**Kick-off: touch-sensing robot hand on a bench arm**

Our chemistry colleagues need to handle suspect samples without being in the room. We will build them a five-fingered robotic hand with a sensor skin, carried by a five-axis bench arm. An operator steers it from next door, watching it on a screen.

**What it must do**
- Grasp and lift a sample of 0.2 kg, up to the size of an 80 mm ball.
- Feel pressure, temperature and chemical traces at 18 places or more, spread over fingers, thumb and palm.
- Measure the distance to a sample from half a metre, before touching it.
- Reach at least 550 mm from shoulder axis to fingertip, with every arm joint making a quarter turn within 2 s.
- Withstand a 4 N push on a fingertip and 13 N on the thumb's tip.
- If power is cut, the loaded hand may sink, but no faster than 0.5 m/s at the palm.

**Where it works**
- It works in a dry laboratory at room temperature, on smooth benches that we may not drill. It gets a space of 260 x 260 mm to stand on.
- One person carries it between rooms: 5.5 kg complete.
- The hand must pass for an adult's in size, at most 90 mm across the four fingers.
- A sensor readout and the bench supplies exist: 42 V at 4.8 A with a CAN bus, and 5 V at 4.5 A, some 220 W together.

**How many, and for how much**
We build five a year. Parts and bought-in work should stay under 8,000 euros each. We are a university instrument workshop. There is no money for moulds or other dedicated tooling beyond simple jigs and formers, and nobody has time to lap, shim or hand-fit joints.

---

**1. What the arm has to hold up**

The worst case is the arm stretched out level with a full hand. I estimate 1.68 kg for the upper arm, 0.82 for the forearm, 0.58 for the wrist and 0.47 for the hand, plus 0.2 kg of sample. With links of 200, 170 and 50 mm and each link's mass put at its far end:

- Shoulder: 9.81 x (1.68 x 0.20 + 0.82 x 0.37 + 0.58 x 0.42 + 0.67 x 0.506) = 12.0 Nm.
- Elbow, in the same way: 4.6 Nm.
- Wrist pitch: 1.2 Nm.

**2. Two sizes of joint, not one or five**

One small joint everywhere fails at the shoulder: 6 Nm rated against 12.0. One large joint everywhere adds 248 g of motor, gear and bearing at three places, 0.74 kg in all. So the shoulder gets a large actuator (18 Nm rated, 36 peak), and so does the base, whose hub carries the whole arm's tilt. Elbow, pitch and roll get a small one (6 and 13 Nm).

- **Gearing.** Each has a frameless motor and a bought two-stage 36:1 planetary set. The large motor gives 0.56 x 36 = 20 Nm before losses, the small one 0.19 x 36 = 6.8 Nm. Strain-wave gears have less backlash but cost more. The operator corrects by eye, so the cost aim decides for planetary.
- **Speed.** At 60°/s the large motor needs about 0.47 x 36 x 1.05 = 18 V, plus 7 V for its winding, out of 42 V.
- **Bearing.** A thin crossed roller ring takes tilt as well as thrust, so each joint is held from one side and needs no fork.
- **No hand fitting.** The retainer's flange stops 0.2 mm short of the case, so it always bears on the bearing's outer ring. Each actuator is a closed module, tested on the bench. It slides into its link from behind, and a screwed nose clamps the link's lip.

**3. Falling, and knowing where it is**

Five holding brakes would add mass and length. Instead, a relay on each driver board shorts the windings when the bus drops. The shoulder then turns at about 0.33 x 6 / 0.47² / 36 = 0.25 rad/s. With the elbow and pitch sinking too, the palm comes down at about 0.4 m/s.

A magnet on the rotor shaft gives the angle within one turn, which is 10° of the joint. The controller stores the count of turns when parked. After an unplanned cut, each hub is set by eye to a mark on its nose, within 5°.

**4. Standing on a bench that can't be drilled**

A ballast plate would take the mass further over its limit, and clamps need a bench edge. Four pumped 64 mm suction cups on a 124 mm square hold the base. With the arm along the diagonal, one cup is pulled by 12.0 / 0.175 = 69 N. The shoulder's peak torque would pull it with 36 / 0.175 = 206 N, so the controller limits that joint to its rated 18 Nm. That leaves 6 Nm to start the full arm, which reaches 60°/s in about 0.1 s.

The upper arm and forearm are carbon tubes of 32 x 29 mm, which save about 32 g over aluminium of the same size. At the cross-screw holes, the 50 Nm of a power cut at full speed, over 870 mm³, gives 57 MPa. The peaks at the holes' edges have to be checked against the tube's layup.

**5. Five servos in the width of a palm**

A motor at each of the 13 finger hinges doesn't fit: a micro servo is 25 mm high and a finger 15 mm thick. Tendons pull one way only, and would need return springs and tensioning. So each digit has one servo, a ball-link rod, and struts inside the segments that bend the outer hinges along with the knuckle.

- **Width.** Servos 12 mm wide stand in lanes of 18.5 mm, which makes a 74 mm palm. Standard 20 mm servos with the same frames would need 106 mm.
- **Force.** The servo's 0.21 Nm, with horn and lever both 7.5 mm, gives about 0.21 / 0.085 = 2.5 N at a long fingertip. The thumb meets four fingers alone, so it gets 0.42 Nm and an 11 mm lever: 0.42 x 11 / 7.5 / 0.07 = 8.8 N.
- **Grip.** 1.96 N of sample held between two sides at 8.8 N needs a friction of 0.11, or 0.23 at the 0.2 Nm that the thumb's servo can hold for long.
- **Material.** Palm and fingers are printed in resin, as five sets a year can't pay for moulds. The thumb's two segments are printed in aluminium: a 13 N push at its tip can load its hinge to 67 MPa, and the resin bears 45. Hinge holes are drilled in line in a jig, 0.03 mm over the screws' ground shanks.

**6. A skin that crosses hinges**

There are 21 sites: three on each long finger, two on the little finger, two on the thumb and eight on the palm. Each has a silicone pressure pad, a gel cell and a printed temperature sensor. The gel stands 0.15 mm proud of the covered pad, so it wets the sample.

The skin is 0.2 mm PET. Bent to a 3 mm radius at a hinge, its surface would strain by 0.1 / 3.1 = 3.2 %, beyond the 1.2 % or so from which PET springs back. So 13 separate bridges of 0.025 mm film cross the hinges in loose loops of about 3 mm radius: 0.0125 / 3 = 0.42 %. Their tracks lie on the neutral plane.

A board on the back of the palm switches the 63 sensors onto the lead as 7 rows by 9 columns, which keeps it thin; the readout stands on the bench. A bought laser distance sensor sits under the heel of the hand and looks 20° down.

**7. Leads outside the joints**

The rotor shafts carry magnets, so nothing passes through them. The 42 V and CAN lead runs from cap to cap. The hand's lead runs beside it in a sleeve. P-clips and cable ties hold the ends of the moving loops, so no plug feels them.

**Making**
- Actuator cases, noses, hubs, caps, end shields and retainers: aluminium 6061-T6, turned, then milled or drilled. Most features are round, for the lathe.
- Tube and wrist collars, elbow cup, turret and box lid: milled aluminium. Base plate, panels and port covers: cut by laser. Posts: sawn bar.
- Shoulder collar and bell, tube spigots, elbow lid and tool plate: turned aluminium.
- Rotor shafts: stainless steel 303, turned, with ground bearing seats.
- Hand mount, palm, knuckle brackets and finger segments: printed resin. Thumb segments: printed aluminium AlSi10Mg, bought in.
- Struts: 1.5 mm stainless spring steel 301, cut by laser, their eyes drilled in a jig and the 2.03 mm ones reamed. Ball sleeves: turned brass.
- Skins and bridges: printed PET, cut by laser and formed warm. Pads: silicone sheet, cast on bought abrasive paper and cut by laser. Circuit boards: six-layer FR4.
- Bought: motors, gears, bearings, servos, ball links, carbon tubes, suction cups, connectors and the laser sensor.

**Assembly and service**
1. Build and test the five actuators.
2. Screw the posts and cups to the base plate, then add the lid with its joint, and the panels.
3. Add turret, shoulder, upper tube, elbow, forearm, pitch and roll joints, plugging in the 42 V and CAN lead at each joint. Then clip and tie the leads.
4. Bond inserts and nuts into the palm, build the digits aside with their rods and fit them, then the servos.
5. Fit the hand board with its plugs, lay the palm skin, pads and covers, and seal on the bridges.
6. Screw the hand to its mount on the wrist, and set zeros.

A servo is changed by peeling back the palm's film, which uncovers a hole under its horn screw.

**Check against the brief**
- Payload 0.2 kg: met by the arm joints at full reach, with 12.0 of 18 Nm at the shoulder and 4.6 of 6 at the elbow. The grasp of an 80 mm ball is to be tested; it depends on friction, so slippery samples must be lighter until a grippier pad cover is worked out.
- Sensing places: met in number, 21; their signals are to be tested.
- Distance from 0.5 m: met, the sensor is rated for 2 m; dark or clear samples are to be tested.
- View from next door: no camera is in the model yet; the buyer must say who provides it.
- Reach: met, about 630 mm.
- Quarter turn in 2 s: met, 1.5 s at the slowest joints' full speed, which leaves 0.5 s for starting and stopping.
- 4 N on a fingertip: to be tested. Above about 2.5 N the finger relies on its servo being driven back. Sideways, the hinges bear an estimated 4 to 6 N.
- 13 N on the thumb: missed so far, because of its root on the palm. Stalled fully closed, its hinge sees an estimated 42 to 44 MPa, with 77 N in its strut. There, 13 N at the very end would put 13 x 34.6 / 3.8 = 118 N in the strut, unless the servo gives way first. The hinge then sees 44 x 118 / 77 = 67 MPa, which the aluminium segments bear, at about 200. Their root is resin: it has to be worked out at 118 N, and the whole thumb tested.
- Sinking below 0.5 m/s: about 0.4 m/s worked out, to be tested. A cut in a full-speed descent starts at 1.05 x 0.506 = 0.53 m/s from the shoulder alone, so the controller must cap that descent. It still comes down on whatever lies below.
- Undrilled bench: missed so far, as nothing notices a leaking cup, and its hold is to be tested. At the shoulder's limit of 18 Nm a cup is pulled by 18 / 0.175 = 103 N, so each must be tested at that. If power is cut at full speed, the shoulder's shorted windings briefly brake with up to 12.0 x 1.05 / 0.25 = 50 Nm, whatever the limit. That pulls a cup with 50 / 0.175 = 286 N, while even a full vacuum inside its 56 mm lip holds only 250 N, and it exceeds the joint's 36 Nm peak. The relay needs a resistor that softens the first moment, at the base joint too. Then the cups must also be tested in such a cut and in a run into a solid stop, with the arm stretched out and the hand full. Each cup also needs a vacuum switch that makes the arm fold upright before a leak topples it. The switch's port into the cup, its seat and its lead have to be worked out.
- Standing space: met, 188 x 228 mm with the pump plungers.
- Mass 5.5 kg: missed, about 6.3 kg. No cheap cut saves 0.8 kg: will the buyer accept it, and a little more for the vacuum switches and solid stops?
- Width: met, about 79 mm with the laser's lead. The hand is 204 mm long, like a large man's, but some 59 mm thick with its servos, against about 33: does that pass for the buyer?
- Supplies: met at rated torque. All arm joints at full speed then deliver 63 W and lose some 41 W in their windings; the hand's current limits add up to 4.0 A. All five arm joints at peak torque and full speed together would overload the 42 V supply, so the controller slows them all alike once they draw 4.5 A in all. That always suffices, as at a standstill their peak torques take some 156 W, or 3.7 A.
- 8,000 euros: not costed, quotes have to be sought. Planetary gears, two joint sizes, hobby servos and printed parts serve it.
- No moulds: met. The pads' silicone sheet needs a texture, and takes it from bought abrasive paper instead of a mould; the signals are to be tested with that grain. The rest needs only jigs and formers.
- No lapping, shimming or hand fitting: met in the arm's joints. The end play of the finger hinges is set as their screws go in.

Open weak spots: the arm has only software stops and, for a dry laboratory, no splash protection. A miscounted turn shifts those stops by 10° and could trap someone's fingers, so each joint needs a solid stop. Where these stops stand, clear of the leads' loops, and what they must bear when the moving arm runs into them have to be worked out. Hinge play leaves 1 to 3 mm at a fingertip. The bridges have had no life test, and a sharp-edged sample could crease one.

**Open points, not yet in the model that follows**
- Hold up release: cup tests, softer braking, vacuum switches, solid stops, the check of the tube's holes, the thumb's root and test, tests of grasp, fingertips, sinking, distance and the pads' signals, the costing, the buyer's answers on mass, thickness and camera.
- Can follow: life test of the bridges, a grippier pad cover.

design.py (build123d, millimetres) builds the pieces and their assembly, and ends with product, the parts list, where each made piece names the folder of its shop programs. Its other words: bodies: what moves as one, the first standing still; joins: how the copies of a body hold; joints: a tree, each at 0 in the pose drawn; loops: pins that close a linkage; couples: gears, screws, belts and cables; cables: drawn only; order: each copy with the way it comes from, and how far; show: about six seconds of the product at work; stands: false if it is held, hung or bolted down; mounted: what a wall, door or bench holds; slings: cloth or cord fast to two bodies; yearly: how many are made in a year; spec: the ratings, loads, sizes and flows of such a product; drives: what moves each axis; tools: tool points with their payload. Part 1 of 4:

FILE: design.py
"""A printed five-finger hand with a sensor skin, on a five-axis bench arm."""

import cmath
import math
from collections import defaultdict
from itertools import combinations, pairwise
from types import SimpleNamespace as Size

from build123d import *


# ---------------------------------------------------------------- pose
UPPER_RISE, FORE_RISE, HAND_RISE, HAND_ROLL = 40, 0, -25, 15  # degrees from level
CURL = {"index": 2, "middle": 56, "ring": 61, "little": 71, "thumb": 70}  # each knuckle, from open
FULL_CURL = 78

# ---------------------------------------------------------------- stand
FOOT_PITCH, FOOT_H, CUP_D = 124, 36, 64
PLATE_W, PLATE_T, PLATE_R = 166, 10, 8
PLATE_WINDOW, PLATE_WINDOW_R = (104, 70), 4  # a cross between the posts, under the box
POST_W, POST_H, POST_PITCH, POST_HOLES, POST_THREAD, PANEL_THREAD = 16, 52, 90, (13, 39), 7.5, 5
PANEL_W, PANEL_T, PANEL_VENT = POST_PITCH + POST_W, 2, (6, 7)  # vent: diameter, height
INLETS, INLET_D, INLET_BACK, INLET_FRONT = ((-27, 38), (27, 38)), 12.4, 7, 18  # two M12 connectors in the rear panel, beside the actuator
LID_W, LID_T, LID_BOSS_D, LID_BOSS_H = 110, 6, 84, 4
BUSHES, BUSH_D, BUSH_SLOT = ((48, -25), (25, -48)), 8, 5  # cable ways, open to the lid's edge so that a lead goes in with its plug on
LID_CLIPS = ((43, 30, 0), (-30, -43, -90))  # beyond each a P-clip grips its lead: place and turn

# ---------------------------------------------------------------- links
UPPER_ARM, FOREARM, WRIST_REACH, SHOULDER_H = 200, 170, 50, 173
TURRET_W, TURRET_FOOT_T, TURRET_T, TURRET_BACK, TURRET_HEAD_D, TURRET_SCREWS = 60, 6, 12, 24, 88, (-22, 0, 22)
TURRET_THREAD, TURRET_COUNTERBORE, CUP_THREAD = 11.5, 8, 6
TUBE_D, TUBE_BORE = 32, 29
BUS_D, SLEEVE_D, TIED_BUS, TIED_SLEEVE = 4, 5, 18 + 2.3j, 18.5 - 2.5j  # the two leads, and where they lie on a tube
TIE_W, TIE_T, UPPER_TIES, FORE_TIES = 2.5, 1, (95, 135), (62, 104)
SPIGOT_L, SPIGOT_BORE, SPIGOT_FLOOR, SPIGOT_PCD, SPIGOT_PILOT = 20, 21, 5, 14, 6
FLANGE_D, FLANGE_H = 34, 5
# The shoulder's bell sits on its round housing as a saddle; its heights count from the housing's crown.
BELL_H, BELL_WAIST, BELL_SKIRT, BELL_FLARE, BELL_R = 18, 10, -16, 35, 22  # the tube's seat; where the neck turns into the flare; the turned skirt's end; the flare's angle; the cove's radius
SKIRT_W, SKIRT_SIDE_R, SKIRT_END_R = 46, 38, 13  # the skirt is trimmed to an oval, so that its edge is blunt
BELL_DOWELS, SHOULDER_CLIP = ((-12.5, 0), (12.5, 0)), (-42, -19)  # the clip's turn and height on the housing
CUP_OD, CUP_BORE, CUP_H, CUP_FLOOR, CUP_PCD, CUP_LID_T = 54, 44, 38, 5, 49, 3
TOOL_D, TOOL_BOSS_D, TOOL_BACK, TOOL_FACE, TOOL_SCREW_R, TOOL_HOLES = 52, 30, 2.5, 6.5, 21.5, 12
DOWEL_D, DOWEL_L, DOWEL_IN, DOWEL_FIT, DOWEL_HOLE = 2, 6, 4, 0.02, 4.6  # ISO 2338: pressed into one piece, a slip fit in the next, which it clocks
POST_DOWEL, SPIGOT_DOWEL, TURRET_DOWELS, TUBE_HOLE = (-5, -5), (-12.5, 0), (-11, 11), 4.05
CLIP_W, CLIP_T, CLIP_REACH, CLIP_THREAD, HAND_CLIP_TURN = 8, 1, 8, 5, 60  # P-clips hold each moving loop of a lead, so that no plug feels it
COLLAR_EDGE = 0.8

# ---------------------------------------------------------------- actuators: z = 0 on the hub's face, the case lies below
PILOT_D, PILOT_H, HUB_SLOT, HUB_HOLLOW = 10, 2.5, -5, -10
NOSE_TOP, NOSE_SEAT, COLLAR_FRONT, RETAINER_FRONT, SCALLOP_W = -6.5, -11.5, -13.5, -15.5, 6
SEAL_AT, SEAL_CORD, GROOVE_W, GROOVE_DEEP = -13.9, 2, 2.65, 1.7  # the hub's O-ring, squeezed 15 %
RING_FRONT, RING_BACK, SHORT_OF = -16.5, -21.5, 0.1  # crossed roller ring, and what the hub stops short by so that its screws clamp the inner ring
# Each actuator is closed and tested on the bench: its retainer clamps the bearing's outer ring and holds the hub's seal.
# It then goes into its link from behind. Two dowels key it to the link's lip, and the scalloped nose clamps that lip on the retainer.
CASE_FACE, NECK_TOP, NECK_WALL = -17.5, -11.8, 3
RETAINER_BACK = CASE_FACE + 0.2  # the retainer's flange stops short of the case, so that it bears on the outer ring alone
CASE_DOWEL_L, CASE_DOWEL_IN, CASE_DOWEL_FIT = 8, 4.2, 0.1  # the collar's bore centres the case, so these dowels have more room in the lip
CARRIER_PILOT, INDEX_MARK = 3, (1, 0.3)  # the carrier's pilot in the hub; the mark on the nose to which a spanner hole is set: wide, deep
SPANNER_HOLE, SPANNER_SINK = (2, 1.5, -2.8), 3  # in each of the hub's lands: diameter, depth, height; its countersink
HUB_FLARE, CAP_FLARE = 15, 35  # the flanks of the notches for screw heads, in degrees
CARRIER_BACK, GEAR_FLOOR, WALL_FRONT, WALL_BACK = -26, -37, -42, -49  # planetary set and middle wall
CORE_FRONT, CORE_BACK, WINDING = -54, -64, 2  # motor
SLEEVE_BACK, SHIELD_FRONT, CASE_BACK, BAND_BACK = -59.5, -67, -68.5, -74
CARBON_SLEEVE_L = 30.5  # it stops short of the collar, so that the actuator seats on the collar's lip alone
BOARD_SEAT, BOARD_T, CAP_SEAT, CAP_CEILING, CAP_BACK, CAP_CROWN = -77, 1.6, -79, -84.5, -85, -86
CAP_ANGLES, CROWN_RECESS, CAP_SEAM = (30, 150, 210, 330), (15, 0.3), (2, 0.2)  # the screws; the recess's and the seams' diameter and depth
BALL_BORE, BALL_OD, BALL_W, BALL_INNER, BALL_OUTER = 8, 16, 5, 10.6, 13.4  # 688 bearings
SHAFT_D, SHAFT_NOSE_D, SHAFT_COLLAR_D, SHAFT_FLAT, SHAFT_FRONT, SHAFT_BACK = 10, 5, 12, 2, -33, -74.5
MAGNET_D, MAGNET_H, MAGNET_SUNK = 6, 2.5, 2  # neodymium, magnetised across its diameter, 0.8 from the encoder chip
POST_ANGLES, POST_R, LEAD_HOLE, LEAD_NOTCH = (0, 140, 220), 2.6, 5.5, 4  # board posts; the motor plug's way through shield and board
MOTOR_SOCKET, CORE_D, CORE_PITCH = (4.5, 5.4, 1.4), 0.9, 1.2  # Molex Pico-EZmate, three ways: deep, wide, high; the motor's cores
WINDOW_W, WINDOW_R = 13, 3
SOCKET, SOCKET_SPAN, SOCKET_PEGS, PLUG_OUT = (8.4, 11, 4.4), 7.5, 3.2, 5  # Molex Nano-Fit, four ways: deep, wide, high; its pegs
BOOT_D, BOOT_L = 5.5, 4  # the base joint's angled plugs
LATCH_HOUSING, LATCH_ROOF = (5.2, 6.34), -85.1  # on the socket: wide, high; the cap's relief over it
OVAL, OVAL_AT, OVAL_PITCH = (15, 32, 1.5), 20, 20
HUB_THREAD, NOSE_THREAD, RETAINER_THREAD, CAP_THREAD, BOARD_THREAD, PORT_D = 8, 7, 5, 6.5, 5.5, 10
RATIO, FIT, GLUE, PRESS = 36, 0.04, 0.06, 0.01
SMALL = Size(name="Small", hub=33, hub_pcd=24, hub_hollow=16, hub_slot=5, dowel_r=7.2, m=2.5, link_m=3, nose=48, flange=54, nose_pcd=46.5, scallops=18,
             case=52, tail=53.5, band=54, cap=53, cap_pcd=48, room=41, ring=(30, 41), gear=38, gear_bore=34, gear_pcd=28, sun=6.8,
             stator=43, rotor=25, collar=58, collar_back=-28.5, pad_in=27.5, pad_out=33, pad_w=36, tube_at=-31.5, clip_at=(18, -21.5),
             grams=dict(stator=52, rotor=24, ring=21, gear=52, carrier=44, sun=1.2), rated=6, peak=13)
LARGE = Size(name="Large", hub=53, hub_pcd=40, hub_hollow=30, hub_slot=6, dowel_r=12, m=3, link_m=4, nose=70, flange=80, nose_pcd=68.5, scallops=24,
             case=76, tail=78, band=78, cap=78, cap_pcd=72, room=64, ring=(50, 61), gear=58, gear_bore=52, gear_pcd=44, sun=10.4,
             stator=66, rotor=42, collar=88, collar_back=-66, tube_at=-40,
             grams=dict(stator=125, rotor=55, ring=32, gear=120, carrier=105, sun=5), rated=18, peak=36)

# ---------------------------------------------------------------- hand: x toward the fingertips, y toward the thumb, z out of its back
DISC_D, DISC_T, DISC_CUT, STUD_TURN = 50, 5, -12, -30  # the stud stands that far round from the top, toward the thumb
DISC_TAB = ((-17, -11), (-15.5, -19.5), (-9, -23), (-5.5, -21), (-3, -17), (5, -17), (6, -11))  # under the heel, for the lower screw and the laser sensor: y, z
HEEL_BACK, HEEL_FRONT, HEEL_SOLE, HEEL_SEAT, HEEL_TOP, HEEL_W, HEEL_FORK, HEEL_SCREW = 10, 24, -13.4, -9.8, -6, 74, 66, (20, 27)
HEEL_TIP, HEEL_KNEE = (-10.4, -6.8), 17  # the wedge's thin end: bottom and top; where its sole turns level
SOFT_R = 0.8  # on the edges of the hand's disc, heel and servo frames
GUSSET, GUSSET_W = 6, 44  # between the disc and the heel, under the palm
LASER_AT, LASER_DIP, LASER_BOARD, LASER_HEAD = (12.5, 1, -21), 20, (13, 10.5, 1.2), (8, 5, 2.6)  # its board and its optics: high, wide, thick
ARCH, ARCH_AT = 5, (60, 0, -8)  # the servos' decks and the knuckles fall toward the fingers
LANE, PALM_SOLE, PALM_TAPER, EDGE_R, NOSE_BEVEL = 18.5, -13, 1, 2.5, 2.5  # the palm is a plate of 7 mm at the heel, which thins by that angle
FINGERS = {"index": (124, 1.5 * LANE), "middle": (130, 0.5 * LANE), "ring": (121, -0.5 * LANE), "little": (114, -1.5 * LANE)}
KNUCKLE_Z, PALM_SHORT, PALM_CORNER, SERVO_BEHIND = -4, 8.5, 2.5, 40.5  # the plate ends short of each knuckle, and its corners fall back further
DECK_TOP, DECK_T, DECK_BACK, DECK_FRONT, LEG = 21, 4.5, -16.5, 25, 4
THUMB_AT, THUMB_HEADING, THUMB_DROOP = (62, 48, -2), 125, 22  # it closes toward the ring and little fingers
THUMB_SERVO, THUMB_SERVO_HEADING, THUMB_DECK_BACK = (54, 14.5, 25), 115, -15
WEB_T, BRACE_END, ROOT_R = 3, -7, 1.5  # the frames' inner legs and walls; where a finger frame's long rear leg ends; the fillet at their feet
THUMB_WEB_END, THUMB_TIE = 14, ((-15, -17), (0, -17), (7, -19), (10, -13), (20, -7))  # the wall along the thumb frame's wrist side; the plate that ties its deck to the fingers'
THUMB_TONGUE, THUMB_BOSS = 7, (66, 81, 39, -4, 1)  # the root's far face; the block that ties it to the palm's side: from, to, out to, bottom, top
THUMB_WALL, THUMB_HUMP = (62, 80, 30, -1), -7 + 3.4j  # the root stands on this wall at the plate's edge: from, to, inside, top; the round of its back
THUMB_EYE, LUG_T, LUG_TOE, LUG_HEEL = 4, 3.5, -4.5, -16 - 7j  # the eyes of the root; the lug that carries its screw outside the lever, and the ends of that lug's foot
THUMB_SCREW, THUMB_PIVOT = 2.5, 2.53  # the root's screw is a size up from the other hinges'; its hole
KNUCKLE_TONGUE, KNUCKLE_SUNK = 4.3, 0.5  # a bracket's tongue reaches this far toward the finger's rod; the seat of the nut beyond it
FOOT_BACK, FOOT_HALF, FOOT_SEAT, FOOT_TOP, FOOT_SUNK, FOOT_SCREWS = -35, 2.95, 1.5, 5, 1, (-31, -25.5)  # knuckle brackets
POST_BACK, POST_FRONT, POST_TOP, STOP = -13, -7, 9.5, -9.4 + 2.6j  # a bracket's post; the head of the screw in it keeps a finger from being bent back, which would tear the film
TONGUE, STRUT_T, PLAY, FORK, EYE, BOSS, NUT_SUNK = 1.25, 1.5, 0.2, 5.5, 3, 2, 1
PIVOT, BALL_HOLE = 2.03, 2.05  # every hinge is cut to size in line, in a jig, for a ground 2 mm shank; the bore of balls, horns and sleeves
STRUT_IN, STRUT_OUT = TONGUE + PLAY, TONGUE + PLAY + STRUT_T
CHEEK = STRUT_OUT + PLAY
# The thumb meets four fingers alone, so its lever gears its servo down by 1.5. cheek: the faces of the fork's lever side; eye, pivot: its radius and its hole; near: the outer face of the other side.
# boss: the radius and the inner face of the lever's end; sleeve: the brass in it that carries the ball; rib: where that runs into the barrel.
# The long strut lies inside the first segment. It runs from a pin under the knuckle to the crank over the next hinge, which so bends from the start, by about half as much in all.
# anchor: that pin; knee: where the strut dips under the knuckle's screw; strut: its width; hook: the next hinge's bend in the open hand
FINGER = Size(d=15, length=33.5, gap=3.3, lever=(7.5, 130), ball=6, rod=SERVO_BEHIND, cheek=(KNUCKLE_TONGUE + PLAY, 7), eye=EYE, pivot=PIVOT, near=FORK, side=1, slot=3.6,
              boss=(2.8, -4.3), sleeve=3.5, rib=5 + 6j, anchor=cmath.rect(3.3, math.radians(210)), knee=2.9 - 1.8j, strut=2.2, hook=4)
LITTLE = Size(**vars(FINGER) | dict(hook=10))
THUMB = Size(d=20, length=35, gap=5, lever=(11, 157), ball=15.5, rod=24, cheek=(THUMB_TONGUE + PLAY, 12.9), eye=THUMB_EYE, pivot=THUMB_PIVOT, near=6.5, side=-1, slot=5.5,
             boss=(4, THUMB_TONGUE + PLAY), sleeve=5, rib=7 + 6.5j, anchor=cmath.rect(4.2, math.radians(200)), knee=3.4 - 2.3j, strut=2.6, hook=-2)
KINDS = {"index": FINGER, "middle": FINGER, "ring": FINGER, "little": LITTLE, "thumb": THUMB}
LUG_IN, LUG_OUT = THUMB.cheek[1] + PLAY, THUMB.cheek[1] + PLAY + LUG_T
MIDDLE_L, MIDDLE_GAP, TIP_L, LITTLE_TIP_L, THUMB_TIP_D, THUMB_TIP_L, TIP_HOOK = 25, (3.4, 5.6), 20.5, 25, 17.5, 27, 10
FLAT, DOME = 8, 0.87  # a segment is flat under its sensor; a tip's dome is that share of its radius deep
AXIS, BARREL_START = 3, 2.4  # a segment's axis lies this far above its hinge
HORN_R, HORN_T = 7.5, 2.4
LEVER_GUSSET = 7  # along the thumb's lever
INSERT_D, INSERT_L = 3, 4  # M2 brass inserts, bonded in blind holes
CRANK = 6.3j  # linkage points are x + z j, from the hinge that they lie by
STUB, STUB_PIN, TIP_CRANK, TIP_PIN, TIP_PIN_L = cmath.rect(4.4, math.radians(5)), 2, 1.2 - 3.8j, 1.5, 10
ANCHOR_PIN, ANCHOR_PIN_L, ANCHOR_EYE, STRUT_MOUTH = 2, 6, 3.9, 11  # the strut's way is open under a first segment up to its mouth
THUMB_ANCHOR_PIN_L = 8  # the thumb's strut pushes hardest, so its pin sits deeper in the resin
STRUT_R, STRUT_HUMP, STRUT_SWING = 1.2, -6 + 1.6j, 2.5  # in a strut's inside corners; where it rises over the next hinge, from its far eye; its lift as it goes in
SERVO = Size(back=-6, front=17.5, w=12, below=-5.5, above=19.5, lug_t=2, lug_over=2.3, holes=(-8.5, 20), boss=-9.5, spline=-13, spline_d=4.8, horn=-15)
BALL_D, BALL_H, ROD_EYE_D, ROD_EYE_T = 4.8, 4, 6.8, 2.4  # M2 ball links; turning a socket on its rod sets a finger's open end
BALL_FLANGE_D, BALL_SEAT = 5, 2.6  # each ball stands on a flange, whose face lies this far from its centre
SKIN_T, PAD_T, PAD_D, WELL_D, GEL_D, PALM_SITES = 0.2, 0.5, 7, 3, 2.4, (48, 90)
GEL_T = 0.7  # the gel stands proud of the pad and its cover, so that it wets what the hand touches
# A patch of the skin's cover film holds each pad on its electrodes against the drag of a grasp, with no glue on the silicone. Its four tabs are heat-sealed to the skin.
COVER_T, COVER_R, COVER_TAB, COVER_FOOT, COVER_SPLAY, COVER_BACK = 0.05, 0.1, 1.8, 1.3, 40, 2.55  # thickness, bends, a tab's width and seal; the tabs round the rim and beside the gel
# Between its four bands of tracks the palm's film lies slack, in wrinkles that give way under a grasp. Each has its place across the palm and its flank, at the heel and at the fingers.
WRINKLES = (((-20.8, 2.8), (-20.3, 0.3)), ((-15, 0.4), (-16.9, 0.9)), ((-4.2, 0.3), (-1.3, 1.2)), ((1.8, 3.4), (2.2, 0.3)), ((21.5, 0.8), (18.2, 3)))
WRINKLE_TURN, WRINKLE_R, SKIN_FRONT = 40, 0.8, 124
# The film is turned up round both sides of the palm, to these edges (x, z); on the thumb's side it stands up behind the thumb and dips under its root.
SKIN_EDGES = {-1: ((24.5, -5.5),), 1: ((24.5, -10), (33, -10), (30, -4), (35, 0), (45, -0.5), (48, -6.2), (82, -6.2), (85, -3.5), (108, -5))}
# A bridge of thin printed film, as wide as the hinge's fork, runs the skin on round each hinge. Its ends are heat-sealed flat on the two skins, and as the hinge closes its slack bows into one wide loop.
# Its tracks lie on the neutral plane, between a base film and a cover of like thickness that is open at the seals. The plies are drawn, cut and formed as one sheet
BRIDGE_W, BRIDGE_T, LAP, LOOP_R = 2 * FORK, 0.025, 2, 3  # width; the thickness with the cover, the length of each sealed end and the radius of the loop's bends
BRIDGE_SPARE, BRIDGE_LEAD, BOND_T = 0.4, 0.1, 0.03  # slack at the open hinge; the straight past a seal; the conducting film in a seal
# The seals stand well back from the hinges, which keeps the loops wide: where each skin's first seal starts, from its hinge.
FIRST_SEAL = {"Base skin": STRUT_MOUTH, "Middle skin": 7.3, "Tip skin": 12.5, "Little tip skin": 10.5, "Thumb base skin": 13, "Thumb tip skin": 9}
SEALS_SPAN, PALM_LAP = 10.6, 17  # over a segment's two seals and the sensor site between them; from a knuckle back to its seal on the palm
# The thumb's first bridge leaves the palm's side in a fold under its root, and its loop rolls up into a well in the thumb: reach and top.
THUMB_BRIDGE_AT, THUMB_BRIDGE_W, THUMB_BRIDGE_LEAD, THUMB_FOLD_R, THUMB_WELL = (-14.5, 1.1, -3.3), 4.5, 7.5, 2.5, (FIRST_SEAL["Thumb base skin"], 2)
HATCH = 5  # a hole in the plate under each horn's screw
TAIL_W, TAIL_R, TAIL_IN = 9.5, 1.5, 3.5  # the skin's tail for an 18-way 0.5 mm socket: width, bend, length in the socket
STIFFENER_T = 0.1  # under the tail's end, which it brings to the 0.3 mm that the socket grips
SKIN_SOCKET, SKIN_SLIDER, SKIN_MOUTH, SKIN_SLOT = (4.4, 13.1, 2), (1.6, 14.4), -3.75, 0.7  # TE 1734839: deep, wide, high; its slider, its mouth and the height of its slot
HAND_BOARD = Size(at=(39, -18.5), size=(22, 36), corner=2, z=-4.5, boss=6, screws=((-8, -7.4), (-1.3, 15)), sleeve=(-7.5, 6.5), laser=(5.5, -5), skin=(2.7, -12.25),
                  servos=[(6.2, 15 - 3.7 * k) for k in range(5)])
HEADER_PITCH, HEADER_H, SERVO_PLUG_H, SLEEVE_SOCKET, SLEEVE_PLUG_H = 2.54, 2.5, 14, (5, 19.9, 6.5), 8.8  # 0.1 inch headers; JST PHD, 18 ways

PITCH = {2: 0.4, 2.5: 0.45, 3: 0.5, 4: 0.7, 5: 0.8, 6: 1}
CLEAR = {2: 2.2, 2.5: 2.9, 3: 3.4, 4: 4.5, 5: 5.5, 6: 6.6}
SINK = 2.24  # ISO 10642 head, in diameters
CUT = Mode.SUBTRACT
ALUMINIUM, GREY, BLACK, RED = "aluminium 6061-T6", "#77747c anodised aluminium", "#1c1d21 anodised aluminium", "#d8261c anodised aluminium"
STRUT_STEEL = "stainless spring steel 301"  # hard-rolled strip
WHITE, AMBER, CARBON, DARK = "#f2f2ee plastic", "#e8b90f plastic", "#2b2925 plastic", "#202022 plastic"


# ---------------------------------------------------------------- features
def polar(r, angle):
    return r * math.cos(math.radians(angle)), r * math.sin(math.radians(angle))


def circle_of(pcd, count, start=0):
    return [polar(pcd / 2, start + 360 * k / count) for k in range(count)]


def square_of(pitch):
    return [(x * pitch / 2, y * pitch / 2) for x, y in ((1, 1), (-1, 1), (-1, -1), (1, -1))]


def xy(point):
    return point.real, point.imag


def drum(d, a, b, mode=Mode.ADD):
    """A cylinder from z = a to b at each current location."""
    with Locations((0, 0, (a + b) / 2)):
        Cylinder(d / 2, abs(b - a), mode=mode)


def hole(d, a, b):
    drum(d, a, b, CUT)


def block(x0, x1, y0, y1, z0, z1, mode=Mode.ADD):
    with Locations(((x0 + x1) / 2, (y0 + y1) / 2, (z0 + z1) / 2)):
        Box(abs(x1 - x0), abs(y1 - y0), abs(z1 - z0), mode=mode)


def drill_depth(m, depth):
    return depth + 3 * PITCH[m]


def tapped(m, face, depth, way=-1):
    """A blind thread that starts at z = face, with its tapping hole."""
    hole(m, face, face + way * depth)
    hole(m - PITCH[m], face, face + way * drill_depth(m, depth))


def sunk(m, face, through):
    """A clearance hole from z = face to through, countersunk at the face."""
    hole(CLEAR[m], face, through)
    deep, up = (SINK * m - CLEAR[m]) / 2, face > through
    radii = CLEAR[m] / 2, SINK * m / 2
    with Locations((0, 0, face - deep / 2 if up else face + deep / 2)):
        Cone(*(radii if up else radii[::-1]), deep, mode=CUT)


def dowel_seat(face, way=-1):
    """A blind, reamed hole that grips a dowel."""
    hole(DOWEL_D - DOWEL_FIT, face, face + way * DOWEL_HOLE)


def dowel_way(a, b):
    hole(DOWEL_D + DOWEL_FIT, a, b)


def insert_seat(face, way=-1):
    """A blind hole for an M2 insert, with room under it for the screw's tip."""
    hole(INSERT_D + GLUE, face, face + way * INSERT_L)
    hole(CLEAR[2], face, face + way * (INSERT_L + 1.2))


def hexagon(flats, turn=0):
    with BuildSketch() as s:
        RegularPolygon(flats / 2, 6, major_radius=False, rotation=turn)
    return s.sketch


def outline(*points):
    with BuildSketch() as s:
        with BuildLine():
            Polyline(*points, close=True)
        make_face()
    return s.sketch


def link(a, ra, b, rb):
    """Two circles and the web between their tangents."""
    way = (b - a) / abs(b - a)
    lean = math.acos((ra - rb) / abs(b - a))
    left, right = way * cmath.rect(1, lean), way * cmath.rect(1, -lean)
    with BuildSketch() as s:
        with BuildLine():
            ThreePointArc(xy(a + ra * left), xy(a - ra * way), xy(a + ra * right))
            Line(xy(a + ra * right), xy(b + rb * right))
            ThreePointArc(xy(b + rb * right), xy(b + rb * way), xy(b + rb * left))
            Line(xy(b + rb * left), xy(a + ra * left))
        make_face()
    return s.sketch


def tangent(r, corner):
    """The angle at which a line from the corner touches a circle."""
    return cmath.phase(corner) + math.acos(r / abs(corner))


def keyhole(r, reach, width):
    """A circle that runs by its tangents into a flat end at x = reach."""
    corner = complex(reach, width / 2)
    touch = cmath.rect(r, tangent(r, corner))
    with BuildSketch() as s:
        with BuildLine():
            ThreePointArc(xy(touch), (-r, 0), xy(touch.conjugate()))
            Polyline(xy(touch.conjugate()), xy(corner.conjugate()), xy(corner), xy(touch))
        make_face()
    return s.sketch


def layer(sketch, z0, z1, mode=Mode.ADD):
    extrude(Pos(0, 0, min(z0, z1)) * sketch, amount=abs(z1 - z0), dir=(0, 0, 1), mode=mode)


def slab(sketch, y0, y1, mode=Mode.ADD):
    """A side view (x, z), from y0 to y1."""
    extrude(Plane.XZ.offset(-min(y0, y1)) * sketch, amount=abs(y1 - y0), dir=(0, 1, 0), mode=mode)


def across(point):
    """The place of a hinge at a point of a side view: its z is the piece's y."""
    return Pos(point.real, 0, point.imag) * Rot(-90, 0, 0)


def chamfered(profile):
    """A turned profile, (diameter, z) or (diameter, z, chamfer), as corners (radius, z)."""
    corners, out = [complex(p[0] / 2, p[1]) for p in profile], []
    for k, (p, here) in enumerate(zip(profile, corners)):
        sides = (corners[k - 1], corners[(k + 1) % len(corners)])
        out += [xy(here + (other - here) / abs(other - here) * p[2]) for other in sides] if len(p) > 2 else [xy(here)]
    return out


def turned(profile, mode=Mode.ADD):
    revolve(Plane.XZ * outline(*chamfered(profile)), Axis.Z, mode=mode)


def rim_slots(points, width, z0, z1, flare=0):
    """Notches that run outward from each point; each flank opens by the flare's angle."""
    for x, y in points:
        layer(link(complex(x, y), width / 2, complex(x, y) * 1.6, width / 2 + 0.6 * math.hypot(x, y) * math.sin(math.radians(flare))), z0, z1, CUT)


def ring(bore, outside, z0, z1, edge=0.2):
    with BuildPart() as p:
        turned([(bore, z0), (outside, z0, edge), (outside, z1, edge), (bore, z1)])
    return p.part


def thread(m, start, end):
    return {"male": False, "d": m, "pitch": PITCH[m], "from": list(start), "to": list(end)}


# ---------------------------------------------------------------- standard parts
KEY = {2.5: 2, 3: 2.5, 4: 3, 6: 5}
LOW_KEY = {2: 1.3, 2.5: 1.5, 3: 2, 4: 2.5, 5: 3}
CAP_HEAD = {2.5: 4.5, 3: 5.5, 4: 7, 6: 10}
NUT = {2: (4, 1.6), 2.5: (5, 2), 3: (5.5, 2.4), 12: (18, 6)}


def shank(m, length):
    return [(0, -length), (m, -length, 0.12 * m)]


def make_cap_screw(m, length):
    with BuildPart() as p:
        turned([*shank(m, length), (m, 0), (CAP_HEAD[m], 0), (CAP_HEAD[m], m, 0.08 * m), (0, m)])
        layer(hexagon(KEY[m]), 0.45 * m, m, CUT)
    return p.part


def make_button_screw(m, length):
    with BuildPart() as p:
        turned([*shank(m, length), (m, 0), (1.9 * m, 0), (1.9 * m, 0.08 * m), (1.6 * m, 0.3 * m), (0.9 * m, 0.55 * m), (0, 0.55 * m)])
        layer(hexagon(LOW_KEY[m]), 0.2 * m, m, CUT)
    return p.part


def make_sunk_screw(m, length):
    with BuildPart() as p:
        turned([*shank(m, length), (m, -(SINK - 1) * m / 2), (SINK * m, 0), (0, 0)])
        layer(hexagon(LOW_KEY[m]), -0.42 * m, 0, CUT)
    return p.part


def make_pan_screw(m, length):
    with BuildPart() as p:
        turned([*shank(m, length), (m, 0), (2 * m, 0), (2 * m, 0.36 * m), (1.2 * m, 0.8 * m), (0, 0.8 * m)])
        with Locations(Rot(0, 0, 0), Rot(0, 0, 90)):
            block(-0.52 * m, 0.52 * m, -0.12 * m, 0.12 * m, 0.3 * m, m, CUT)
    return p.part


def make_nut(m):
    with BuildPart() as p:
        layer(hexagon(NUT[m][0]), 0, NUT[m][1])
        hole(m, 0, NUT[m][1])
    return p.part


def make_insert():
    return ring(2, INSERT_D, -INSERT_L, 0)


def make_stud():
    with BuildPart() as p:
        turned([*shank(3, 14), (3, 0), (0, 0)])
    return p.part


def dowel(d, length):
    with BuildPart() as p:
        turned([(0, 0), (d, 0, 0.15), (d, length, 0.15), (0, length)])
    return p.part


def make_tip_pin():
    return dowel(TIP_PIN, TIP_PIN_L)


def make_stub_pin():
    return dowel(STUB_PIN, 4)


def make_anchor_pin():
    return dowel(ANCHOR_PIN, ANCHOR_PIN_L)


def make_thumb_anchor_pin():
    return dowel(ANCHOR_PIN, THUMB_ANCHOR_PIN_L)


def make_dowel():
    return dowel(DOWEL_D, DOWEL_L)


def make_case_dowel():
    return dowel(DOWEL_D, CASE_DOWEL_L)


def make_bearing_inner():
    return ring(BALL_BORE, BALL_INNER, 0, BALL_W)


def make_bearing_outer():
    return ring(BALL_INNER + 0.1, BALL_OD, 0, BALL_W, 0.3)


# ---------------------------------------------------------------- stand
def make_suction_cup():
    with BuildPart() as p:
        turned([(CUP_D - 8, 0), (CUP_D, 0), (CUP_D, 2), (CUP_D - 10, 5), (34, 10), (0, 10), (0, 3), (30, 3)])
    return p.part


def make_suction_head():
    with BuildPart() as p:
        block(-14, 14, -15, 15, 12, FOOT_H)
        fillet(p.edges().filter_by(Axis.Z), 3)
        drum(32, 10, 13)
        with Locations(across(21j)):
            drum(20, 0, 30)
            hole(15, 18, 30)
        with Locations(Plane.YZ * Pos(0, FOOT_H - 7)):
            drum(5, 0, 27)
            drum(11, 27, 32)
        hole(6, FOOT_H, FOOT_H - 9)
    return p.part


def make_suction_plunger():
    with BuildPart() as p:
        turned([(0, 18), (15, 18), (15, 46), (18, 46), (18, 52, 1.5), (0, 52)])
    return p.part


def plate_window():
    with BuildSketch() as s:
        for turn in (0, 90):
            RectangleRounded(*PLATE_WINDOW, PLATE_WINDOW_R, rotation=turn)
    return s.sketch


POSTS = [Pos(at) * Rot(0, 0, 90 * k) for k, at in enumerate(square_of(POST_PITCH))]
PLATE_DOWELS = [tuple((post * Pos(POST_DOWEL)).position)[:2] for post in POSTS]


def make_base_plate():
    with BuildPart() as p:
        with BuildSketch():
            RectangleRounded(PLATE_W, PLATE_W, PLATE_R)
        extrude(amount=PLATE_T)
        layer(plate_window(), 0, PLATE_T, CUT)
        with Locations(*square_of(FOOT_PITCH)):
            hole(CLEAR[6], 0, PLATE_T)
        with Locations(*square_of(POST_PITCH)):
            sunk(4, 0, PLATE_T)
        with Locations(*PLATE_DOWELS):
            dowel_way(0, PLATE_T)
    return p.part


def make_post():
    with BuildPart() as p:
        block(-POST_W / 2, POST_W / 2, -POST_W / 2, POST_W / 2, 0, POST_H)
        tapped(4, 0, POST_THREAD, 1)
        tapped(4, POST_H, POST_THREAD)
        with Locations(POST_DOWEL):
            dowel_seat(0, 1)
        for z in POST_HOLES:
            with Locations(Pos(0, 0, z) * Rot(0, 90, 0), Pos(0, 0, z) * Rot(-90, 0, 0)):
                tapped(3, POST_W / 2, PANEL_THREAD)
    return p.part


PANEL_SCREWS = [(x * POST_PITCH / 2, z) for x in (-1, 1) for z in POST_HOLES]


def panel(inlets):
    with BuildPart() as p:
        block(-PANEL_W / 2, PANEL_W / 2, 0, POST_H, 0, PANEL_T)
        with Locations(*PANEL_SCREWS):
            hole(CLEAR[3], 0, PANEL_T)
        for d, at in [(PANEL_VENT[0], (0, PANEL_VENT[1])), *((INLET_D, at) for at in inlets)]:
            with Locations(at):
                hole(d, 0, PANEL_T)
    return p.part


def make_panel():
    return panel(())


def make_rear_panel():
    return panel(INLETS)


def inlet():
    """An M12 panel connector (IEC 61076-2). It goes in from inside with its finished lead on, and a nut holds it from outside."""
    with BuildPart() as p:
        turned([(0, -INLET_BACK), (12, -INLET_BACK, 0.7), (12, INLET_FRONT, 0.5), (9, INLET_FRONT), (9, INLET_FRONT - 9), (0, INLET_FRONT - 9)])
        layer(hexagon(16, 30), -3, 0)
    return p.part


def make_power_inlet():
    return inlet()


def make_hand_inlet():
    return inlet()


def make_cable_bush():
    with BuildPart() as p:
        turned([(BUSH_D - 2, -LID_T), (BUSH_D, -LID_T), (BUSH_D, 0), (BUSH_D + 3, 0), (BUSH_D + 3, 1.5, 0.6), (BUSH_D - 2, 1.5)])
    return p.part


def nose_screws(s):
    return circle_of(s.nose_pcd, s.scallops // 3, 30)


def case_dowels(s):
    """Each lies midway between two of the nose's screws."""
    return circle_of(s.nose_pcd, 2, 30 + 180 / len(nose_screws(s)))


def retainer_screws(s):
    """One each side of both dowels, between the nose's screws."""
    pitch = 360 / len(nose_screws(s))
    return [at for k in (-0.5, 1.5) for at in circle_of(s.nose_pcd - 1, 2, 30 + k * pitch)]


def neck_d(s):
    return s.hub + 2 * NECK_WALL


def lip_d(s):
    return neck_d(s) + 0.2


def lip_holes(s):
    with Locations(*nose_screws(s)):
        hole(CLEAR[s.m], COLLAR_FRONT, RETAINER_FRONT)
    with Locations(*case_dowels(s)):
        hole(DOWEL_D + CASE_DOWEL_FIT, COLLAR_FRONT, RETAINER_FRONT)


def case_seat(s, back, lead_in=True):
    """The bore and lip by which a collar holds an actuator's case."""
    bore = s.case + 0.05
    mouth = [(bore, back + 0.5), (bore + 1, back)] if lead_in else [(bore, back)]
    turned([(0, COLLAR_FRONT), (lip_d(s), COLLAR_FRONT), (lip_d(s), RETAINER_FRONT), (bore, RETAINER_FRONT), *mouth, (0, back)], CUT)
    lip_holes(s)


LID_TOP = COLLAR_FRONT - LID_BOSS_H
LID_BUSHES, LID_CLIP_HOLES = ([(y, -x) for x, y, *_ in places] for places in (BUSHES, LID_CLIPS))  # the base actuator's case stands a quarter turn round


def slot_end(bush):
    """Beyond the lid's nearest edge."""
    return tuple(math.copysign((LID_W + BUSH_SLOT) / 2, v) if v == max(bush, key=abs) else v for v in bush)


def lid_outline():
    with BuildSketch() as s:
        RectangleRounded(LID_W, LID_W, 2)
    return s.sketch


def make_box_lid():
    with BuildPart() as p:
        layer(lid_outline(), LID_TOP - LID_T, LID_TOP)
        drum(LID_BOSS_D, LID_TOP, COLLAR_FRONT)
        case_seat(LARGE, LID_TOP - LID_T)
        with Locations(*square_of(POST_PITCH)):
            sunk(4, LID_TOP, LID_TOP - LID_T)
        with Locations(*LID_BUSHES):
            hole(BUSH_D, LID_TOP, LID_TOP - LID_T)
        for bush in LID_BUSHES:
            layer(link(complex(*bush), BUSH_SLOT / 2, complex(*slot_end(bush)), BUSH_SLOT / 2), LID_TOP, LID_TOP - LID_T, CUT)
        with Locations(*LID_CLIP_HOLES):
            hole(3, LID_TOP, LID_TOP - LID_T)
    return p.part


# ---------------------------------------------------------------- links
BOX_FLOOR = FOOT_H + PLATE_T
BASE_HUB_H = BOX_FLOOR + POST_H + LID_T - LID_TOP
UPRIGHT_H = SHOULDER_H - BASE_HUB_H - TURRET_FOOT_T
TURRET_JOINT = [(TURRET_BACK + TURRET_T / 2, y) for y in TURRET_SCREWS]
SPIGOT_SCREWS = circle_of(SPIGOT_PCD, 4, 45)
FOOT_TURN = 90  # from the turret's foot to the base hub


def link_screws(s):
    return circle_of(s.hub_pcd, 6)


def hub_dowel(s, turn=0):
    return polar(s.dowel_r, 30 + turn)


FOOT_DOWELS = [hub_dowel(LARGE, FOOT_TURN), *((TURRET_BACK + TURRET_T / 2, y) for y in TURRET_DOWELS)]


def turret_foot_outline():
    return keyhole(TURRET_W / 2, TURRET_BACK + TURRET_T, TURRET_W)


def make_turret_foot():
    with BuildPart() as p:
        layer(turret_foot_outline(), 0, TURRET_FOOT_T)
        hole(PILOT_D, 0, TURRET_FOOT_T)
        with Locations(*circle_of(LARGE.hub_pcd, 6, 30)):
            sunk(4, TURRET_FOOT_T, 0)
        with Locations(*TURRET_JOINT):
            sunk(5, 0, TURRET_FOOT_T)
        with Locations(*FOOT_DOWELS):
            dowel_way(0, TURRET_FOOT_T)
    return p.part


def upright_outline():
    return keyhole(TURRET_HEAD_D / 2, UPRIGHT_H, TURRET_W)


def make_turret_upright():
    with BuildPart() as p:
        layer(upright_outline(), 0, TURRET_T)
        hole(PILOT_D, 0, TURRET_T)
        with Locations(*link_screws(LARGE)):
            hole(CLEAR[4], 0, TURRET_T)
            hole(TURRET_COUNTERBORE, TURRET_T / 2, TURRET_T)
        with Locations(*(Plane.YZ * Pos(y, TURRET_T / 2) for y in TURRET_SCREWS)):
            tapped(5, UPRIGHT_H, TURRET_THREAD)
        with Locations(*(Plane.YZ * Pos(y, TURRET_T / 2) for y in TURRET_DOWELS)):
            dowel_seat(UPRIGHT_H)
        with Locations(hub_dowel(LARGE)):
            dowel_way(0, TURRET_T)
    return p.part


def collar_outline(s):
    return keyhole(s.collar / 2, s.pad_out, s.pad_w)


def pad_end(s, at):
    return at - s.pad_w / 2


def spigot_seat(at, inside, outside):
    """Pilot hole, dowel hole and four threads for a tube spigot, in a pad that faces +x."""
    with Locations(Plane.YZ * Pos(0, at)):
        hole(SPIGOT_PILOT, inside, outside)
        with Locations(*SPIGOT_SCREWS):
            hole(3, inside, outside)
        with Locations(SPIGOT_DOWEL[::-1]):
            dowel_way(inside, outside)


def clip_seat(s, on_hub=False):
    """On the flank of a collar, by the plug that its clip guards: z points out of it, and x away from the tube or pad."""
    if s is LARGE:
        (turn, z), along, side = SHOULDER_CLIP, 0, -1
    else:
        (along, z), side = s.clip_at, -1 if on_hub else 1
        turn = side * math.degrees(tangent(s.collar / 2, complex(s.pad_out, s.pad_w / 2)))
    return Rot(0, 0, turn) * Location(Plane((s.collar / 2, -side * along, z), (0, side, 0), (1, 0, 0)))


def collar(s, at, on_hub=False):
    with BuildPart() as p:
        layer(collar_outline(s), pad_end(s, at), COLLAR_FRONT)
        chamfer(p.faces().sort_by(Axis.Z)[-1].edges(), COLLAR_EDGE)
        block(-s.collar, s.pad_in, -s.collar, s.collar, pad_end(s, at), s.collar_back, CUT)
        case_seat(s, s.collar_back, not on_hub)  # beside the wrist's long pad the case's own chamfer leads it in
        if on_hub:
            with Locations(Plane.YZ * Pos(0, at)):
                hole(PILOT_D, s.pad_in, s.pad_out)
                with Locations(*circle_of(s.hub_pcd, 6, 30)):
                    sunk(s.link_m, s.pad_in, s.pad_out)
                with Locations(hub_dowel(s)[::-1]):
                    dowel_way(s.pad_in, s.pad_out)
        else:
            spigot_seat(at, s.case / 2 - 1, s.pad_out)
        with Locations(clip_seat(s, on_hub)):
            tapped(3, 0, CLIP_THREAD)
    return p.part

def housing_profile(s):
    bore, tail, step_ = s.case + 0.05, s.tail + 0.2, SLEEVE_BACK + 0.5
    return [(lip_d(s), COLLAR_FRONT), (s.collar, COLLAR_FRONT, COLLAR_EDGE), (s.collar, s.collar_back, COLLAR_EDGE), (tail, s.collar_back, 0.3), (tail, step_), (bore, step_, 0.5),
            (bore, RETAINER_FRONT), (lip_d(s), RETAINER_FRONT)]


SADDLE = Location(Plane((LARGE.collar / 2, 0, LARGE.tube_at), (0, 0, 1), (1, 0, 0)))  # the bell's place on the housing
HOUSING_WALL = (LARGE.collar - LARGE.case) / 2


def make_shoulder_collar():
    with BuildPart() as p:
        turned(housing_profile(LARGE))
        lip_holes(LARGE)
        with Locations(*(SADDLE * Pos(at) for at in SPIGOT_SCREWS)):
            hole(3, 0, -HOUSING_WALL - 1)
        with Locations(*(SADDLE * Pos(at) for at in BELL_DOWELS)):
            dowel_way(0, -HOUSING_WALL - 1)
        with Locations(clip_seat(LARGE)):
            hole(3, 0, -HOUSING_WALL - 1)
    return p.part


def make_tube_collar():
    return collar(SMALL, SMALL.tube_at)


def make_wrist_collar():
    return collar(SMALL, -WRIST_REACH, on_hub=True)


def spigot_profile(height):
    """The part that goes into a tube, and its bore."""
    tube = TUBE_BORE - 0.1
    return [(tube, height), (tube, height + SPIGOT_L, 0.8), (SPIGOT_BORE, height + SPIGOT_L, 0.5), (SPIGOT_BORE, SPIGOT_FLOOR), (0, SPIGOT_FLOOR)]


SPIGOT_PROFILE = [(0, -PILOT_H), (SPIGOT_PILOT - FIT, -PILOT_H, 0.4), (SPIGOT_PILOT - FIT, 0), (FLANGE_D, 0, 0.4), (FLANGE_D, FLANGE_H, 0.8), *spigot_profile(FLANGE_H)]
BELL_D = FLANGE_D + 2 * (BELL_WAIST - BELL_SKIRT) * math.tan(math.radians(BELL_FLARE))
BELL_PROFILE = [(0, BELL_SKIRT), (BELL_D, BELL_SKIRT), (FLANGE_D, BELL_WAIST), (FLANGE_D, BELL_H, 0.5), *spigot_profile(BELL_H)]


def cross_screws(z):
    """Four radial places round a tube's axis, their z outward."""
    return [Pos(0, 0, z) * Rot(0, 0, 90 * k) * Rot(0, 90, 0) for k in range(4)]


def spigot_holes(height, dowels):
    with Locations(*SPIGOT_SCREWS):
        hole(CLEAR[3], -1, SPIGOT_FLOOR)
    with Locations(*dowels):
        hole(DOWEL_D - DOWEL_FIT, -1, DOWEL_HOLE)
    with Locations(*cross_screws(height + SPIGOT_L / 2)):
        hole(4, SPIGOT_BORE / 2 - 1, TUBE_D / 2)


def make_tube_spigot():
    with BuildPart() as p:
        turned(SPIGOT_PROFILE)
        spigot_holes(FLANGE_H, [SPIGOT_DOWEL])
    return p.part


def skirt_outline():
    side = math.degrees(math.acos((SKIRT_SIDE_R - SKIRT_W / 2) / (SKIRT_SIDE_R - SKIRT_END_R)))
    half = [(0, side, SKIRT_SIDE_R), (0, 180 - 2 * side, SKIRT_END_R), (0, side, SKIRT_SIDE_R)]
    return Face(Wire(bent_line(complex(SKIRT_W / 2), 1j, 2 * half)))


def make_shoulder_bell():
    with BuildPart() as p:
        turned(BELL_PROFILE)
        fillet(p.edges().filter_by(GeomType.CIRCLE).filter_by_position(Axis.Z, BELL_WAIST - 0.1, BELL_WAIST + 0.1), BELL_R)
        with Locations(SADDLE.inverse()):
            hole(LARGE.collar, 0, 2 * LARGE.tube_at)
        layer(skirt_outline(), BELL_SKIRT, BELL_H + SPIGOT_L, Mode.INTERSECT)
        spigot_holes(BELL_H, BELL_DOWELS)
    return p.part


TUBE_START = SMALL.pad_out + FLANGE_H
UPPER_TUBE_L, FORE_TUBE_L = UPPER_ARM - LARGE.collar // 2 - BELL_H - TUBE_START, FOREARM - 2 * TUBE_START


def tube(length):
    with BuildPart() as p:
        drum(TUBE_D, 0, length)
        hole(TUBE_BORE, 0, length)
        with Locations(*cross_screws(SPIGOT_L / 2), *cross_screws(length - SPIGOT_L / 2)):
            hole(TUBE_HOLE, TUBE_BORE / 2 - 1, TUBE_D)
    return p.part


def make_upper_tube():
    return tube(UPPER_TUBE_L)


def make_forearm_tube():
    return tube(FORE_TUBE_L)


def make_cable_tie():
    """Round a tube and the two leads that lie on it."""
    rounds = [(0j, TUBE_D / 2), (TIED_BUS, BUS_D / 2 + 0.1), (TIED_SLEEVE, SLEEVE_D / 2 + 0.1)]
    with BuildPart() as p:
        block(TIED_BUS.real, TIED_BUS.real + 6, TIED_BUS.imag - 2, TIED_BUS.imag + 2.5, -2.2, 2.2)
        for grown, half, mode in ((TIE_T, TIE_W / 2, Mode.ADD), (0, 3, CUT)):
            for (a, ra), (b, rb) in combinations(rounds, 2):
                layer(link(a, ra + grown, b, rb + grown), -half, half, mode)
    return p.part


def clip_loop(d):
    return complex(CLIP_REACH, d / 2 + CLIP_T)


def p_clip(d):
    with BuildPart() as p:
        block(-CLIP_W / 2, CLIP_REACH, -CLIP_W / 2, CLIP_W / 2, 0, 2 * CLIP_T)
        with Locations(across(clip_loop(d))):
            drum(d + 2 * CLIP_T, -CLIP_W / 2, CLIP_W / 2)
            hole(d, -CLIP_W, CLIP_W)
        hole(CLEAR[3], 0, 2 * CLIP_T)
    return p.part


def make_cable_clip():
    return p_clip(SLEEVE_D)


def make_bus_clip():
    return p_clip(BUS_D)


CUP_SCREWS = circle_of(CUP_PCD, 4, 45)


def cup_outline():
    return keyhole(CUP_OD / 2, SMALL.pad_out, SMALL.pad_w)


def make_elbow_cup():
    with BuildPart() as p:
        layer(cup_outline(), 0, CUP_H)
        hole(CUP_BORE, CUP_FLOOR, CUP_H)
        hole(PILOT_D, 0, CUP_FLOOR)
        with Locations(*link_screws(SMALL)):
            hole(CLEAR[3], 0, CUP_FLOOR)
        with Locations(hub_dowel(SMALL)):
            dowel_way(0, CUP_FLOOR)
        with Locations(*CUP_SCREWS):
            tapped(2.5, CUP_H, CUP_THREAD)
        spigot_seat(CUP_H / 2, CUP_BORE / 2 - 2, SMALL.pad_out)
    return p.part


CUP_LID_PROFILE = [(CUP_BORE - 4, -1.5), (CUP_BORE - 0.2, -1.5, 0.4), (CUP_BORE - 0.2, 0), (CUP_OD, 0), (CUP_OD, CUP_LID_T, 0.4), (0, CUP_LID_T), (0, 1.5), (CUP_BORE - 4, 1.5)]


def make_elbow_lid():
    with BuildPart() as p:
        turned(CUP_LID_PROFILE)
        with Locations(*CUP_SCREWS):
            hole(CLEAR[2.5], 0, CUP_LID_T)
    return p.part


TOOL_PROFILE = [(PILOT_D, 0, 0.4), (TOOL_BOSS_D, 0, 0.3), (TOOL_BOSS_D, TOOL_BACK), (TOOL_D, TOOL_BACK, 0.3), (TOOL_D, TOOL_FACE, 0.3), (PILOT_D, TOOL_FACE, 0.4)]


def make_tool_plate():
    with BuildPart() as p:
        turned(TOOL_PROFILE)
        with Locations(*link_screws(SMALL)):
            sunk(3, TOOL_FACE, 0)
        with Locations(*circle_of(2 * TOOL_SCREW_R, TOOL_HOLES)):
            hole(3, TOOL_BACK, TOOL_FACE)
        with Locations(hub_dowel(SMALL)):
            dowel_way(0, TOOL_FACE)
    return p.part


# ---------------------------------------------------------------- actuators
def hub_screws(s):
    return circle_of(s.hub_pcd, 6, 30)


def gear_screws(s):
    return circle_of(s.gear_pcd, 6)


def cap_screws(s, turn=0):
    return [polar(s.cap_pcd / 2, angle + turn) for angle in CAP_ANGLES]


def tail_threads(s):
    """A small case takes its cap in quarter turns."""
    return cap_screws(s) + cap_screws(s, 90) * (s is SMALL)


def spanner_holes(s):
    return [Rot(0, 0, 60 * k) * Pos(s.hub / 2, 0, SPANNER_HOLE[2]) * Rot(0, 90, 0) for k in range(6)]


def board_screws(s):
    return [polar(s.room / 2 - 3.8, angle) for angle in POST_ANGLES]


def lead_hole(s):
    return -(s.stator / 2 - 6), 0


def motor_mouth(s):
    """The motor's cores turn on three diameters from the hole to their socket."""
    return lead_hole(s)[0] + 3 * CORE_D


def board_d(s):
    return s.room - 1


def hub_profile(s):
    pilot, seat = PILOT_D - FIT, s.ring[0]
    return [(0, PILOT_H), (pilot, PILOT_H, 0.4), (pilot, 0), (s.hub, 0, 0.4), (s.hub, RING_FRONT, 0.4), (seat, RING_FRONT), (seat, RING_BACK + SHORT_OF, 0.4),
            (s.hub_hollow, RING_BACK + SHORT_OF, 0.3), (s.hub_hollow, HUB_HOLLOW), (0, HUB_HOLLOW)]


def hub(s):
    with BuildPart() as p:
        turned(hub_profile(s))
        rim_slots(hub_screws(s), s.hub_slot, HUB_SLOT, 0, HUB_FLARE)
        with Locations(*hub_screws(s)):
            hole(CLEAR[s.m], HUB_SLOT, RING_BACK)
        with Locations(*link_screws(s)):
            tapped(s.link_m, 0, HUB_THREAD)
        with Locations(hub_dowel(s)):
            dowel_seat(0)
        with Locations(*spanner_holes(s)):
            hole(SPANNER_HOLE[0], -SPANNER_HOLE[1], 0)
            Cone(0, SPANNER_SINK / 2, SPANNER_SINK / 2, align=(Align.CENTER, Align.CENTER, Align.MAX), mode=CUT)
    return p.part


def nose_profile(s):
    bore, recess, floor = s.hub + 1, neck_d(s) + 0.1, NECK_TOP + 0.2
    return [(bore, NOSE_TOP, 0.3), (s.nose, NOSE_TOP, 1), (s.nose, NOSE_SEAT), (s.flange, NOSE_SEAT, 0.5), (s.flange, COLLAR_FRONT), (recess, COLLAR_FRONT, 0.3), (recess, floor), (bore, floor)]


def index_mark(s):
    """The radii between which it runs."""
    return s.hub / 2 + 1.5, (s.nose_pcd - SCALLOP_W) / 2 - 1


def nose(s):
    with BuildPart() as p:
        turned(nose_profile(s))
        with Locations(*circle_of(s.nose_pcd, s.scallops, 30)):
            hole(SCALLOP_W, NOSE_SEAT, NOSE_TOP)
        with Locations(*nose_screws(s)):
            hole(CLEAR[s.m], NOSE_SEAT, COLLAR_FRONT)
        (inner, outer), (wide, deep) = index_mark(s), INDEX_MARK
        layer(link(complex(inner), wide / 2, complex(outer), wide / 2), NOSE_TOP - deep, NOSE_TOP, CUT)
    return p.part


def case_profile(s):
    seat, mouth = WALL_FRONT - BALL_W, s.ring[1] + FIT / 2
    return [(mouth, CASE_FACE, 0.4), (s.case, CASE_FACE, 0.5), (s.case, SLEEVE_BACK), (s.tail, SLEEVE_BACK), (s.tail, CASE_BACK, 0.2),
            (s.stator + GLUE, CASE_BACK, 0.4), (s.stator + GLUE, CORE_FRONT), (s.stator - 2, CORE_FRONT), (s.stator - 2, WALL_BACK), (BALL_OUTER, WALL_BACK),
            (BALL_OUTER, seat), (BALL_OD - PRESS, seat), (BALL_OD - PRESS, WALL_FRONT, 0.3), (s.gear + FIT, WALL_FRONT), (s.gear + FIT, RING_BACK, 0.2), (mouth, RING_BACK)]


def case(s):
    with BuildPart() as p:
        turned(case_profile(s))
        with Locations(*nose_screws(s)):
            tapped(s.m, CASE_FACE, NOSE_THREAD)
        with Locations(*retainer_screws(s)):
            tapped(2, CASE_FACE, RETAINER_THREAD)
        with Locations(*case_dowels(s)):
            dowel_seat(CASE_FACE)
        with Locations(*tail_threads(s)):
            tapped(s.m, CASE_BACK, CAP_THREAD, 1)
        with Locations(*gear_screws(s)):
            hole(CLEAR[s.link_m], WALL_FRONT, WALL_BACK)
    return p.part


def retainer_profile(s):
    bore, rim, recess, land = s.hub + 1, s.case - 0.1, s.ring[1] + 0.1, RING_FRONT
    return [(bore, NECK_TOP), (neck_d(s), NECK_TOP, 0.3), (neck_d(s), RETAINER_FRONT), (rim, RETAINER_FRONT, 0.4), (rim, RETAINER_BACK), (recess, RETAINER_BACK), (recess, land),
            (s.hub + 4, land), (s.hub + 4, land + 0.5), (bore, land + 0.5)]


def seal_groove(s):
    return s.hub + 2 * GROOVE_DEEP, SEAL_AT - GROOVE_W / 2, SEAL_AT + GROOVE_W / 2


def retainer(s):
    with BuildPart() as p:
        turned(retainer_profile(s))
        hole(*seal_groove(s))
        with Locations(*retainer_screws(s)):
            sunk(2, RETAINER_FRONT, RETAINER_BACK)
        for m, points in ((s.m, nose_screws(s)), (DOWEL_D, case_dowels(s))):
            with Locations(*points):
                hole(CLEAR[m], RETAINER_FRONT, RETAINER_BACK)
    return p.part


def shield_profile(s):
    seat, boss = SHIELD_FRONT - BALL_W, s.room - 0.1
    return [(BALL_OD - PRESS, SHIELD_FRONT, 0.3), (s.stator, SHIELD_FRONT, 0.4), (s.stator, CASE_BACK), (s.band, CASE_BACK, 0.3), (s.band, BAND_BACK, 0.3), (boss, BAND_BACK),
            (boss, BOARD_SEAT, 0.3), (BALL_OUTER, BOARD_SEAT), (BALL_OUTER, seat), (BALL_OD - PRESS, seat)]


def shield_pocket(s):
    """The room under the driver board, between its three posts."""
    with BuildSketch() as room:
        Circle(s.room / 2 - 1.3)
        for x, y in board_screws(s):
            add(link(complex(x, y), POST_R, complex(x, y) * 1.5, POST_R), mode=CUT)
        offset(amount=-2.2)
        offset(amount=2.2)
    return room.sketch


def shield(s):
    with BuildPart() as p:
        turned(shield_profile(s))
        layer(shield_pocket(s), BOARD_SEAT, BAND_BACK, CUT)
        with Locations(*board_screws(s)):
            tapped(2, BOARD_SEAT, BOARD_THREAD, 1)
        with Locations(*cap_screws(s)):
            hole(CLEAR[s.m], CASE_BACK, BAND_BACK)
        with Locations(lead_hole(s)):
            hole(LEAD_HOLE, SHIELD_FRONT, BAND_BACK)
    return p.part


def cap_profile(s):
    crown, (recess, deep) = CAP_CROWN - (s is LARGE), CROWN_RECESS
    return [(s.room, BAND_BACK, 0.3), (s.cap, BAND_BACK), (s.cap, CAP_BACK + 3), (s.cap - 3, CAP_BACK), (s.room + 2, CAP_BACK), (s.room + 2, crown, 0.5),
            (recess, crown), (recess, crown + deep), (0, crown + deep), (0, CAP_CEILING), (s.room, CAP_CEILING)]


OVAL_SCREWS, OVAL_SEAT = [(OVAL_AT, y * OVAL_PITCH / 2) for y in (-1, 1)], CAP_CROWN - 1


def latch_notch():
    with BuildSketch() as s:
        RectangleRounded(WINDOW_W, 2 * WINDOW_W, WINDOW_R)
    return s.sketch


def latch_relief(s):
    """Where the relief over a socket's latch housing starts, and where it runs out."""
    return socket_mouth(s) - SOCKET[0] + 0.5, s.cap / 2
